**Background**

Caretakers, tenants and small plumbing firms need a cheap tool for a toilet that a plunger won't clear. The product is a hand-cranked toilet auger: a turning cable is fed through a guide into the toilet's trap, where its head breaks up a blockage or hooks it out. We plan 30,000 a year.

**Goals**

- Work on blockages anywhere from the trap to 1.8 m past the bowl's outlet.
- Keep both hands at least 500 mm from the outlet.
- Put 1 N m on the crank for no more than 20 N at the hand.
- Bear a 100 N pull, to drag a blockage back, and a 50 N push.
- Leave no scratches on the glaze where the guide stands in the outlet.
- Give room for a gloved hand 100 mm broad.

**Constraints**

- The trap is the only thing that the tool must fit. The tightest one passes a ball of 38 mm.
- Stowed, with the cable secured, the tool is no longer than 1.05 m, for a van shelf or a cupboard.
- It weighs no more than 1.6 kg.
- It is used wet, rinsed, wiped with an oily rag and put away damp.
- Works cost is to stay under €6, for a shop price of about €20.
- The maker is a small hand-tool works. Nothing can be machined from solid at this price, and assembly is by hand at a bench with small presses.

---

**What the trap and the hand ask for**

Three loads matter: 1 N m of torque, a 100 N pull and a 50 N push. All pass from the handle to the head through one chain of parts. At 20 N, 1 N m needs a crank of at least 50 mm. The reach of 1.8 m and the stowed length of 1.05 m pull against each other, and that settles the layout.

**A long reach in a short tool**

| Option | At the brief's limits | Verdict |
|---|---|---|
| Stiff rod that feeds the whole reach | needs 1.8 m of straight guide | too long to stow |
| Telescopic rod | about three stages, each keyed for 1 N m | too many parts for €6 |
| Cable in a drum | adds a housing, a bearing and a cable clamp | too dear |
| Crank clamped anywhere on the cable | bare cable buckles, so about 0.1 m a stroke: 18 clampings | too slow in wet gloves |
| Short rod behind a long cable | 0.64 m fed by the rod, the rest by hand | chosen |

The user draws the crank out until the head stands at the foot, feeds up to 1.4 m of cable by hand, then cranks and pushes the rod down the tube. This has a price, given in the check.

**A foot that aims the cable**

A flexible hose would not steer the cable or hold it against a push, so the guide is a rigid tube, 19.05 mm outside with a 0.9 mm wall. It runs straight for 644 mm, bends 65° on a 57 mm radius (three diameters, which suits so thin a wall) and ends in a 113 mm leg. A soft sleeve covers the leg, the bend and 51 mm of the run, and stands 4 mm past the steel edge.

The tube has no bush at its top. The cable's joint is 13.1 mm across and must come out there, so a close bush on the 7 mm rod would trap it.

**The cable, in one wire**

The cable is 9.5 mm outside, close wound from 2.3 mm wire. Torque bends the wire: 32 × 1,000 / (π × 2.3³) = 837 MPa, times 1.31 for the tight coil, gives 1,100 MPa against a yield of about 1,500.

- With 2.0 mm wire the same sum gives about 1,590 MPa, so the cable would take a set.
- An 8 mm cable of 2.3 mm wire has a coil index of 2.5, too tight to wind well.
- A 12.7 mm cable of 3 mm wire adds about 0.5 kg and takes the tool to 1.9 kg.

The cost aim decides the head. It is no separate piece: the same wire swells to a bulb about 22 mm across, then opens into five loose turns with a cut end that snags. The bulb can't enter the tube's 17.25 mm bore, so it is also the outward stop. The coil is right-handed, so clockwise cranking screws it into the blockage.

**Joining hard wire to a rod**

Welding would soften the hard wire. Instead, 13 wider turns screw onto a round thread rolled on the rod's tip. Clockwise cranking tends to open these turns, so a ferrule is crimped over them. Its coned nose leads the joint back into the tube.

**The crank**

The 65 mm throw needs 1,000 / 65 = 15.4 N at the hand. A 100 N pull bends the 7 mm rod with 100 × 65 = 6,500 N mm, or 193 MPa, and about 250 MPa on the inside of the bend. S355 yields at 355 MPa. A 6 mm rod would see 306 MPa before the bend's share and some 385 MPa with it.

Pushed home, the crank's bend meets the tube's rim. The ferrule's nose then stands 2 mm short of the tube's bend, which the stiff joint couldn't pass.

The grip spins on the upper leg in two short bearings. Its floor pushes on the rod's end. For the pull, a snapped-in plug bears on a washer and a cross pin.

**Pieces and processes**

| Piece | Material | Process | What that asks of the shape |
|---|---|---|---|
| Guide tube | galvanised steel DX51D | welded tube, cut, deburred, bent over a mandrel | wide radius, straight ends to clamp |
| Bowl guard | TPE | extruded, cut, pushed on warm | one even wall, bore under the tube's size |
| Cable | spring steel | wound on a CNC coiler, stress relieved, phosphated, oiled | gradual changes of diameter; no plating, which embrittles hard wire |
| Crank rod | steel S355 | cut, chamfered, thread rolled, bent, drilled, zinc plated | one radius for both bends |
| Ferrule | mild steel S235 | sawn from tube, tumbled, zinc plated, crimped | soft, thin wall |
| Grip | PP | injection moulded | draft; a low bead that strips off the core |
| Grip plug | PP | injection moulded, two slides | ribs in place of a thick hub |

At 30,000 a year the two moulds pay. Bought parts are a DIN 125 washer with a 7.4 mm bore, a 2.5 × 16 mm slotted spring pin, both stainless, and a plastic-coated twist tie for stowing.

**Assembly, with a wide part at each end**

1. Push the warm guard over the foot.
2. Thread the cable's plain end in at the foot and out at the top, since neither bulb nor crank passes the tube.
3. Slip on the ferrule, screw in the rod, crimp, and slide the joint down the tube.
4. Put plug and washer on the upper leg and drive in the pin.
5. Hold the plug on a slotted plate, in the 7.5 mm gap above the arm, and press the grip over it.
6. Oil the cable, wind it round the tube and tie its head to the rod.

**Check against the brief**

| Target | Verdict |
|---|---|
| Work from the trap to 1.8 m | Reach met: 2.07 m past the foot. Cranking partly missed: the rod is in the tube only for the last 0.64 m. Nearer blockages are cranked with loose cable out of the top |
| Hands 500 mm away | Met: about 600 mm from the near end of the foot's leg to a hand at the tube's top |
| 1 N m for 20 N | Partly missed: 15.4 N does it with the rod well in, but nearly out that side force bows the rod by 15.4 × 640³ / (3EI) = 54 mm. The wire is to be tested, since the foot's bend adds to the 1,100 MPa |
| 100 N pull | To be tested: the rod has margin; the crimp and the grip's snap need proof |
| 50 N push | Partly missed: the rod bears it when well in, but nearly out it buckles at π²EI/(2 × 640)² = 149 N, and 50 N on the offset grip bows it about 40 mm. How much the cable passes on beyond the foot is to be tested |
| No scratches in the outlet | To be tested: the sleeve keeps the tube's foot off the glaze, but the bare steel head goes in ahead of it. The tube above the guard is bare too, and the instructions say to keep it off the rim |
| Gloved hand, 100 mm | Met: about 114 mm of straight grip |
| 38 mm trap | Met: head about 22 mm, fitted guard about 23 mm |
| Stowed length 1.05 m | Met: 0.93 m with the crank nearly home |
| 1.6 kg | Met as drawn: about 1.4 kg (cable 0.75, tube 0.33, rod 0.25, the rest 0.08). To be checked with the longer cable asked for below, which adds 0.13 kg, and with its clamp |
| Damp storage | To be tested: an unoiled cable will rust. The guard's grade of TPE is still to be chosen: it must resist oil, since many swell in it and the guard would lose its hold |
| Under €6 | Not costed; to be worked out before release, with the hollow rod, its clamp and the longer cable. The one-wire cable and head, the plain tube without a bush and the bought washer, pin and tie serve it |

The three part misses ask for one change: the crank must clamp at any point along the cable, which runs through a hollow rod that stays at least half in the guide, and the loose tail must be kept off the hands. Strokes of 0.32 m then need 6 clampings where bare cable needs 18, but the clamp sits 0.64 m further up than today's joint, so the cable must be 0.4 m longer to reach 1.8 m.

Two more weaknesses remain. A hollow cable winds up when its head jams: 1,000 × 21,700 / (206,000 × 1.37) = 77 rad, or about 12 turns at 1 N m (14 with the longer cable), and it spins back when freed. The instructions tell the user to keep hold of the grip and let it turn back until the cable is slack, before letting go. Once there is a clamp, they must say the same of opening it. And 15 N is little for an arm, so a strong user can overload the wire, which yields at about 15.4 × 1,500 / 1,100 = 21 N, or less in the foot's bend. The instructions say so, and keep hard cranking for when the rod is partly in. The risk stays open: the clamp must be made to slip before the wire yields.

The model below has neither the hollow rod with its clamp nor the longer cable. It isn't to be released until both are drawn and tested.

design.py (build123d, millimetres) builds the pieces and their assembly, and ends with product, the parts list, where each made piece names the folder of its shop programs. Its other words: bodies: what moves as one, the first standing still; joins: how the copies of a body hold; joints: a tree, each at 0 in the pose drawn; holds_by: the pair that keeps a setting, or hand, or load; lifted: off the floor for this move; flexible: thin and springy; stops: copies that meet at the end of a range; order: each copy with the way it comes from, and how far; show: about six seconds of the product at work; stands: false if it is held, hung or bolted down; set: formed after fitting; comes_out: pulls right out; along: threaded on before the wire is fixed; tube: a soft hose that may be pinched shut; in_place: wound, tied or threaded where it sits; yearly: how many are made in a year; spec: the ratings, loads, sizes and flows of such a product.

FILE: design.py
from math import radians, sqrt, tan

from build123d import *


DRAFT, CORE_DRAFT = 0.6, 1.1  # mouldings
TAPER, CORE_TAPER = tan(radians(DRAFT)), tan(radians(CORE_DRAFT))

# Guide tube and bowl guard; their origin is where the bend begins. The tube rides loose on rod and cable, captive between crank and head
TUBE_D, RUN, BEND_R, BEND_ANGLE, LEG = 19.05, 644, 57, 65, 113
TUBE_WALL = 0.9
TUBE_BORE = TUBE_D - 2 * TUBE_WALL
GUARD_D, GUARD_RUN = 22, 51
GUARD_WALL = 1.9  # leaves a bore that the tube stretches by 5%
OVERHANG = 4  # the guard stands past the steel edge

# Crank rod; its origin is the tip that holds the cable
ROD_D, ROD_R, THROW = 7, 11, 65
SHANK, ROD_CHAMFER = 640, 0.5
GROOVE = 0.4  # depth of the round thread on its tip, which has the cable's pitch and hand and is drawn plain
THREAD_D = ROD_D + GROOVE  # rolling raises the crests as far as it sinks the root
PLAY, END_PLAY = 0.3, 0.8  # on the diameter where mouldings slip or run, and each way along the grip
BORE_R = (ROD_D + PLAY) / 2

# Ferrule, as it is crimped over the cable's seat; the dies close its nose to a cone, which leads it into the tube
FERRULE_WALL, FERRULE_LIP, FERRULE_CHAMFER = 1, 0.4, 0.4
TIGHT = 0.06  # on the diameter; the crimp really flows some tenths in between the cable's turns

# Grip, plug and washer; their axis is z, from the flange's face
GRIP_D, GRIP_L, GRIP_END_R, GRIP_GAP = 29.5, 130, 9, 11
FLANGE_D, FLANGE_T, FLANGE_RIM, FLANGE_R, EDGE_R, PLUG_D = 54, 4, 2.4, 3, 0.8, 33
GRIP_WALL, GRIP_FLOOR, SOCKET_L, SOCKET_WALL, SOCKET_CHAMFER = 2.2, 3, 11, 1.8, 1
MOUTH_R = GRIP_D / 2 - GRIP_WALL
GRIP_LEG = GRIP_GAP + GRIP_L - GRIP_FLOOR - END_PLAY
PLUG_T, PLUG_RIM, PLUG_L, SPIGOT_L, SPIGOT_T, RIB_T, RIBS = 2.5, 1.9, 14, 14, 2, 1.2, 6
# The plug's barb snaps behind a bead in the grip: both lead in at 20 degrees and hold at 45
BEAD_AT, BEAD_R, BEAD_LAND, BARB, LEAD = 10.5, 11.8, 0.6, 0.45, tan(radians(20))
WASHER_BORE, WASHER_D, WASHER_T = 7.4, 14, 1.6  # DIN 125 A 7.4
PIN_D, PIN_L, PIN_WALL, PIN_CHAMFER, PIN_SLOT = 2.5, 16, 0.5, 0.5, 0.3  # ISO 8752, as fitted; 2.9 across when free
PIN_AT = GRIP_GAP + PLUG_L + END_PLAY + WASHER_T + PIN_D / 2  # from the crank's arm

AXIS_Z, CRANK_OUT, CRANK_LEAN = 27.7, 32, 34
TIP_Y = RUN + CRANK_OUT - SHANK

# Cable: one wire, close wound and right-handed, from its seat on the rod to the cut end that snags
CABLE_D, WIRE = 9.5, 2.3
PITCH = WIRE  # the turns are wound pressed together, so that the rated pull doesn't open them
COIL_R = (CABLE_D - WIRE) / 2
SEAT_R, SEAT_TURNS, STEP_TURNS = (THREAD_D + WIRE) / 2 - GROOVE, 13, 2  # the first turns are wider, and screw on the rod
SEAT_L = SEAT_TURNS * PITCH
SEAT_Y = TIP_Y + SEAT_L - WIRE / 2
STEP_Y = SEAT_Y - SEAT_L
BODY_Y = STEP_Y - STEP_TURNS * PITCH
# Its head, in rows of: turns, mean radius at their end, pitch
BULB = [(6, 9.2, PITCH), (1, 9.7, PITCH), (3, 9.3, PITCH)]
OPEN_END = [(1, 8.8, 4.5), (4, 5.4, 6)]
BULB_WALL, BULB_LIP = 3, 1.2  # what the bulb's slanting turns fill
# It is straight when free. This is the curve into which it is sprung for storage, in the tube's frame
LAY = [
    (-5, -15, 0), (-35, -53, 0), (-81, -78, 0), (-141, -98, 0),  # through the foot
    (-195, -79, -3), (-263, 4, -4), (-274, 111, -5), (-225, 200, -4), (-135, 249, 2), (-38, 243, 15),  # out and back over the tube
    (38, 180, 8), (46, 121, -6), (15, 83, -14), (-37, 76, -14), (-106, 117, -4), (-135, 202, 16), (-112, 272, 17), (-52, 309, 15),  # first loop
    (36, 292, 12), (86, 230, -7), (78, 172, -21), (38, 144, -22), (-13, 150, -12), (-62, 199, 9),  # second loop
    (-83, 284, 25), (-65, 400, 31), (-14, 584, 27),  # up to the head
]
NECK = Plane(LAY[-1], x_dir=(0, -0.15, -1), z_dir=(0.19, 1, -0.15))

# Twist tie, which keeps the stored cable in its loops: round the head's last turn, over the tube's rim and round the rod
TIE_D, TIE_PLAY, TIE_FROM_TIP, TIE_Y, TIE_ARCH = 1.2, 0.1, 9, RUN + 7, (0, RUN + 1, 15)


def corner(sketch, r, z):
    return sketch.vertices().sort_by_distance((r, z))[0]


def sleeve(d, wall, run, leg):
    """A tube down the run, round the bend and along the leg."""
    with BuildPart() as part:
        with BuildLine():
            straight = Line((0, run), (0, 0))
            bend = JernArc(straight @ 1, straight % 1, BEND_R, -BEND_ANGLE)
            PolarLine(bend @ 1, leg, direction=bend % 1)
        with BuildSketch(Plane.XZ.offset(-run)):
            Circle(d / 2)
            Circle(d / 2 - wall, mode=Mode.SUBTRACT)
        sweep()
    return part.part


def make_tube():
    return sleeve(TUBE_D, TUBE_WALL, RUN, LEG)


def make_guard():
    return sleeve(GUARD_D, GUARD_WALL, GUARD_RUN, LEG + OVERHANG)


def make_rod():
    with BuildPart() as rod:
        with BuildLine():
            FilletPolyline((0, 0, 0), (0, SHANK, 0), (0, SHANK, THROW), (0, SHANK + GRIP_LEG, THROW), radius=ROD_R)
        with BuildSketch(Plane.XZ):
            Circle(ROD_D / 2)
        sweep()
        with BuildSketch(Plane.XZ):  # thread
            Circle(THREAD_D / 2)
        extrude(amount=-SEAT_L)
        ends = rod.faces().filter_by(GeomType.PLANE).sort_by(Axis.Y)
        chamfer(ends[0].edges() + ends[-1].edges(), ROD_CHAMFER)
        with Locations((0, SHANK + PIN_AT, THROW)):  # cross hole for the pin
            Cylinder(PIN_D / 2, 2 * ROD_D, mode=Mode.SUBTRACT)
    return rod.part


def make_ferrule():
    """Presses the seat's turns into the rod's thread, and keeps them there when cranking would open them."""
    bore, nose, top = SEAT_R + (WIRE - TIGHT) / 2, BODY_Y - TIP_Y, SEAT_Y + WIRE - TIP_Y
    with BuildPart() as ferrule:
        with BuildSketch(Plane.XZ) as section:
            Polygon((CABLE_D / 2, nose), (CABLE_D / 2 + FERRULE_LIP, nose), (bore + FERRULE_WALL, STEP_Y - TIP_Y), (bore + FERRULE_WALL, top),
                    (bore, top), (bore, STEP_Y - TIP_Y), align=None)
            chamfer(corner(section, bore + FERRULE_WALL, top), FERRULE_CHAMFER)
        revolve(axis=Axis.Z)
    return ferrule.part


def make_grip():
    floor, end = GRIP_L - GRIP_FLOOR, GRIP_D / 2 - GRIP_L * TAPER
    bead = MOUTH_R - BEAD_R
    with BuildPart() as grip:
        with BuildSketch(Plane.XZ) as outside:
            Polygon((0, 0), (FLANGE_D / 2, 0), (FLANGE_D / 2, FLANGE_RIM), (GRIP_D / 2, FLANGE_T), (end, GRIP_L), (0, GRIP_L), align=None)
            fillet(corner(outside, end, GRIP_L), GRIP_END_R)
            fillet(corner(outside, GRIP_D / 2, FLANGE_T), FLANGE_R)
            fillet(outside.vertices().group_by(Axis.X)[-1], EDGE_R)
        revolve(axis=Axis.Z)
        with BuildSketch(Plane.XZ) as room:  # core, and the plug's recess
            Polygon((0, 0), (PLUG_D / 2, 0), (PLUG_D / 2, PLUG_RIM), (MOUTH_R, PLUG_RIM), (MOUTH_R - (floor - PLUG_RIM) * CORE_TAPER, floor), (0, floor), align=None)
            fillet(corner(room, end, floor), GRIP_END_R / 2)
        revolve(axis=Axis.Z, mode=Mode.SUBTRACT)
        with BuildSketch(Plane.XZ):  # bead, which strips off the core
            Polygon((BEAD_R, BEAD_AT), (BEAD_R, BEAD_AT - BEAD_LAND), (MOUTH_R, BEAD_AT - BEAD_LAND - bead / LEAD), (MOUTH_R, BEAD_AT + bead), align=None)
        revolve(axis=Axis.Z)
        with BuildSketch(Plane.XZ) as socket:  # for the rod's end
            hub, lean, mouth = BORE_R + SOCKET_WALL, SOCKET_L * TAPER, floor - SOCKET_L
            Polygon((BORE_R, floor), (BORE_R + lean, mouth), (hub - lean, mouth), (hub, floor), align=None)
            chamfer(corner(socket, BORE_R, mouth), SOCKET_CHAMFER)
        revolve(axis=Axis.Z)
    return grip.part


def make_plug():
    """Closes the grip and is its second bearing; the washer bears on the end of its hub."""
    rim, spigot, hub = (PLUG_D - PLAY) / 2, MOUTH_R - PLAY / 2, BORE_R + PLUG_T
    inner, neck, barb = spigot - SPIGOT_T, BEAD_R - PLAY / 2, BEAD_R + BARB
    crest = BEAD_AT + BARB + BEAD_LAND
    with BuildPart() as plug:
        with BuildSketch(Plane.XZ) as section:  # disc, spigot with its neck and barb, and hub
            Polygon((BORE_R, 0), (rim, 0), (rim, PLUG_RIM - (rim - spigot) * CORE_TAPER), (spigot, PLUG_RIM), (spigot, FLANGE_T),
                    (neck, BEAD_AT - BEAD_LAND - BARB / LEAD), (neck, BEAD_AT - PLAY / 2), (barb, BEAD_AT + BARB), (barb, crest),
                    (barb - (SPIGOT_L - crest) * LEAD, SPIGOT_L), (inner + SPIGOT_L * TAPER, SPIGOT_L), (inner, PLUG_T),
                    (hub, PLUG_T), (hub - PLUG_L * TAPER, PLUG_L), (BORE_R + PLUG_L * TAPER, PLUG_L), align=None)
            fillet(section.vertices().group_by(Axis.Y)[0], EDGE_R)
            fillet([corner(section, hub, PLUG_T), corner(section, inner, PLUG_T)], EDGE_R)
        revolve(axis=Axis.Z)
        with BuildSketch(Plane.XY.offset(PLUG_T)):  # ribs from hub to spigot; they end below the barb, which has to give
            with PolarLocations((hub + inner) / 2, RIBS):
                Rectangle(inner - hub + SPIGOT_T / 2, RIB_T)
        extrude(amount=BEAD_AT - BEAD_LAND - PLUG_T, taper=DRAFT)
    return plug.part


def make_washer():
    with BuildPart() as washer:
        with BuildSketch():
            Circle(WASHER_D / 2)
            Circle(WASHER_BORE / 2, mode=Mode.SUBTRACT)
        extrude(amount=WASHER_T)
    return washer.part


def make_pin():
    with BuildPart() as pin:
        Cylinder(PIN_D / 2, PIN_L)
        chamfer(pin.edges().filter_by(GeomType.CIRCLE), PIN_CHAMFER, PIN_WALL / 2)
        Cylinder(PIN_D / 2 - PIN_WALL, PIN_L, mode=Mode.SUBTRACT)
        with Locations((0, PIN_D / 2, 0)):  # the slot faces away from the washer
            Box(PIN_SLOT, PIN_D, PIN_L, mode=Mode.SUBTRACT)
    return pin.part


def cable_line():
    with BuildLine() as line:
        Spline((0, BODY_Y, 0), *LAY, tangents=[(0, -1, 0), NECK.z_dir], tangent_scalars=[1, 1])
    return line.edge()


def open_turns():
    """The wire of the head's open end, from the bulb on, in arcs of a third of a turn."""
    points, r, z = [], BULB[-1][1], sum(turns * pitch for turns, _, pitch in BULB)
    for turns, end_r, pitch in OPEN_END:
        points += [Vector(r + (end_r - r) * k / (6 * turns), 0, z + pitch * k / 6).rotate(Axis.Z, 60 * k) for k in range(6 * turns)]
        r, z = end_r, z + turns * pitch
    points = [NECK.from_local_coords(point) for point in points + [(r, 0, z)]]
    with BuildLine() as line:
        arc = ThreePointArc(*points[:3])
        for point in points[4::2]:
            arc = TangentArc(arc @ 1, point, tangent=arc % 1)
    return line.wire()


def band(rows):
    """The outline that touching turns fill, from rows of mean radius, place along the axis and wall."""
    return [(r + wall / 2, at) for r, at, wall in rows] + [(r - wall / 2, at) for r, at, wall in rows[::-1]]


def make_cable():
    """The coiler winds every turn; those that touch are drawn as the tube that they fill"""
    bulb, z = [(COIL_R, 0, WIRE)], 0
    for turns, r, pitch in BULB:
        z += turns * pitch
        bulb.append((r, z, BULB_WALL))
    body, wire = cable_line(), open_turns()
    with BuildPart() as cable:
        with BuildSketch():  # seat
            Polygon(*band([(SEAT_R, SEAT_Y + WIRE / 2, WIRE), (SEAT_R, STEP_Y, WIRE), (COIL_R, BODY_Y, WIRE)]), align=None)
        revolve(axis=Axis.Y)
        with BuildSketch(Plane.XZ.offset(-BODY_Y)):  # body
            Circle(CABLE_D / 2)
            Circle(CABLE_D / 2 - WIRE, mode=Mode.SUBTRACT)
        sweep(path=body)
        with BuildSketch(Plane(NECK.origin, NECK.x_dir, -NECK.y_dir)):  # bulb
            Polygon(*band(bulb + [(r, z + BULB_LIP, BULB_WALL)]), align=None)
        revolve(axis=Axis(NECK.origin, NECK.z_dir))
        with BuildSketch(Plane(wire @ 0, z_dir=wire % 0)):  # open end
            Circle(WIRE / 2)
        sweep(path=wire)
    return cable.part


def make_tie():
    """The twist between its two eyes is drawn plain"""
    wire = open_turns()
    at = 1 - TIE_FROM_TIP / wire.length
    eye, eye_r, ring_r = Plane(wire @ at, z_dir=wire % at), (WIRE + TIE_D) / 2 + TIE_PLAY, (ROD_D + TIE_D) / 2 + TIE_PLAY
    with BuildPart() as tie:
        with BuildLine() as stem:
            ThreePointArc(eye.origin + NECK.z_dir * eye_r, TIE_ARCH, (0, TIE_Y, ring_r))
        with BuildSketch(Plane(stem.line @ 0, z_dir=stem.line % 0)):
            Circle(TIE_D / 2 - TIE_PLAY)
        sweep()
        with Locations(eye):
            Torus(eye_r, TIE_D / 2)
        with Locations(Plane.XZ.offset(-TIE_Y)):
            Torus(ring_r, TIE_D / 2)
    return tie.part


FRAME = Pos(0, 0, AXIS_Z)
CRANK = FRAME * Pos(0, TIP_Y, 0) * Rot(0, -CRANK_LEAN, 0)
ALONG_Y = Rot(-90, 0, 0)
GRIP = CRANK * Pos(0, SHANK + GRIP_GAP, THROW) * ALONG_Y

if __name__ == "__main__":
    assembly = Compound(children=[
        FRAME * make_tube(),  # Guide tube-1
        FRAME * make_guard(),  # Bowl guard-1
        FRAME * make_cable(),  # Cable-1
        FRAME * make_tie(),  # Tie-1
        CRANK * make_rod(),  # Crank rod-1
        CRANK * ALONG_Y * make_ferrule(),  # Ferrule-1
        GRIP * make_grip(),  # Grip-1
        GRIP * make_plug(),  # Grip plug-1
        GRIP * Pos(0, 0, PLUG_L + END_PLAY) * make_washer(),  # Thrust washer-1
        CRANK * Pos(0, SHANK + PIN_AT, THROW) * make_pin(),  # Spring pin-1
    ])

# The rod's stroke: in until the crank's bend meets the tube's rim, out until its tip leaves the tube.
# The cable then follows it out of the top for 1.4 m more, until the head stands at the guard, which it can't enter
PUSH = ROD_R - CRANK_OUT - sqrt((ROD_R - ROD_D / 2) ** 2 - (ROD_R - TUBE_BORE / 2) ** 2)
PULL = RUN - TIP_Y
CRANKED = 720  # clockwise, which screws the right-handed head in
HAND = (GRIP * Pos(0, 0, GRIP_L / 2)).position

product = {
    "name": "Toilet auger",
    "yearly": 30000,
    "pieces": {
        "Guide tube": {"folder": "guide_tube", "material": "galvanised steel DX51D", "finish": "zinc steel"},
        "Bowl guard": {"folder": "bowl_guard", "material": "TPE", "finish": "black plastic"},
        "Cable": {"folder": "cable", "material": "spring steel", "finish": "spring steel", "flexible": True},
        "Crank rod": {"folder": "crank_rod", "material": "structural steel S355", "finish": "zinc steel"},
        "Ferrule": {"folder": "ferrule", "material": "mild steel S235", "finish": "zinc steel", "set": True},
        "Grip": {"folder": "grip", "material": "PP", "finish": "black plastic"},
        "Grip plug": {"folder": "grip_plug", "material": "PP", "finish": "black plastic"},
        "Thrust washer": {"bought": "plain washer DIN 125 A 7.4, stainless", "material": "stainless steel 304", "finish": "stainless steel"},
        "Spring pin": {"bought": "slotted spring pin ISO 8752 2.5 x 16, heavy duty, stainless", "material": "stainless spring steel 301",
                       "finish": "stainless steel", "flexible": True},
        "Tie": {"bought": "twist tie 100 mm, plastic-coated wire", "material": "mild steel S235", "finish": "white plastic", "flexible": True},
    },
    # The cable is a flexible shaft that turns and feeds 1:1 with the rod. It keeps the tube's curve, so it is listed with the tube
    "bodies": {
        "tube": ["Guide tube-1", "Bowl guard-1", "Cable-1", "Tie-1"],
        "crank": ["Crank rod-1", "Ferrule-1", "Thrust washer-1", "Spring pin-1"],
        "grip": ["Grip-1", "Grip plug-1"],
    },
    "joins": [
        ["Bowl guard-1", "Guide tube-1", "press"],
        ["Cable-1", "Crank rod-1", "crimp"],
        ["Ferrule-1", "Cable-1", "crimp"],
        ["Spring pin-1", "Crank rod-1", "press"],
        ["Grip plug-1", "Grip-1", "snap"],
        ["Tie-1", "Cable-1", "tie"],  # taken off before use
    ],
    "joints": [
        {"name": "crank", "type": "turn-slide", "on": "tube", "moves": "crank", "at": [0, RUN, AXIS_Z], "axis": [0, 1, 0],
         "range": [PUSH, PULL], "comes_out": True, "holds_by": "hand", "lifted": True},
        {"name": "spin", "type": "hinge", "on": "crank", "moves": "grip", "at": GRIP.position, "axis": [0, 1, 0]},
    ],
    "stops": [{"joint": "crank.slide", "at": PUSH, "between": ["Crank rod-1", "Guide tube-1"]}],
    "order": [
        {"put": ["Guide tube-1"]},
        {"put": ["Bowl guard-1"], "along": "Guide tube-1"},
        {"put": ["Cable-1"], "in_place": "threaded"},  # in at the foot, until its seat stands out of the top
        # There, in the open, the ferrule goes on, the rod is screwed in and the ferrule is crimped; then all three slide down the tube
        {"put": ["Ferrule-1"], "from": [0, 1, 0], "travel": RUN},
        {"put": ["Crank rod-1"], "from": [0, 1, 0], "travel": RUN},
        {"put": ["Grip plug-1"], "from": [0, 1, 0], "travel": GRIP_LEG},
        {"put": ["Thrust washer-1"], "from": [0, 1, 0], "travel": GRIP_LEG - PLUG_L},
        {"put": ["Spring pin-1"], "from": CRANK.z_axis.direction, "travel": PIN_L},
        {"put": ["Grip-1"], "from": [0, 1, 0], "travel": GRIP_LEG},  # pressed over the plug, which stands on a slotted plate
        {"put": ["Tie-1"], "in_place": "tied"},
    ],
    "show": [
        {"move": {"crank.slide": 330}, "seconds": 1.5},
        {"move": {"crank.slide": 0, "crank.turn": -CRANKED, "spin": CRANKED}, "seconds": 4.5, "steady": True},
    ],
    "stands": False,
    "spec": {"loads": [
        {"joint": "crank.turn", "newton_metres": 1},
        {"on": "Grip-1", "newtons": 100, "way": [0, 1, 0], "at": HAND},
        {"on": "Grip-1", "newtons": 50, "way": [0, -1, 0], "at": HAND},
    ]},
}
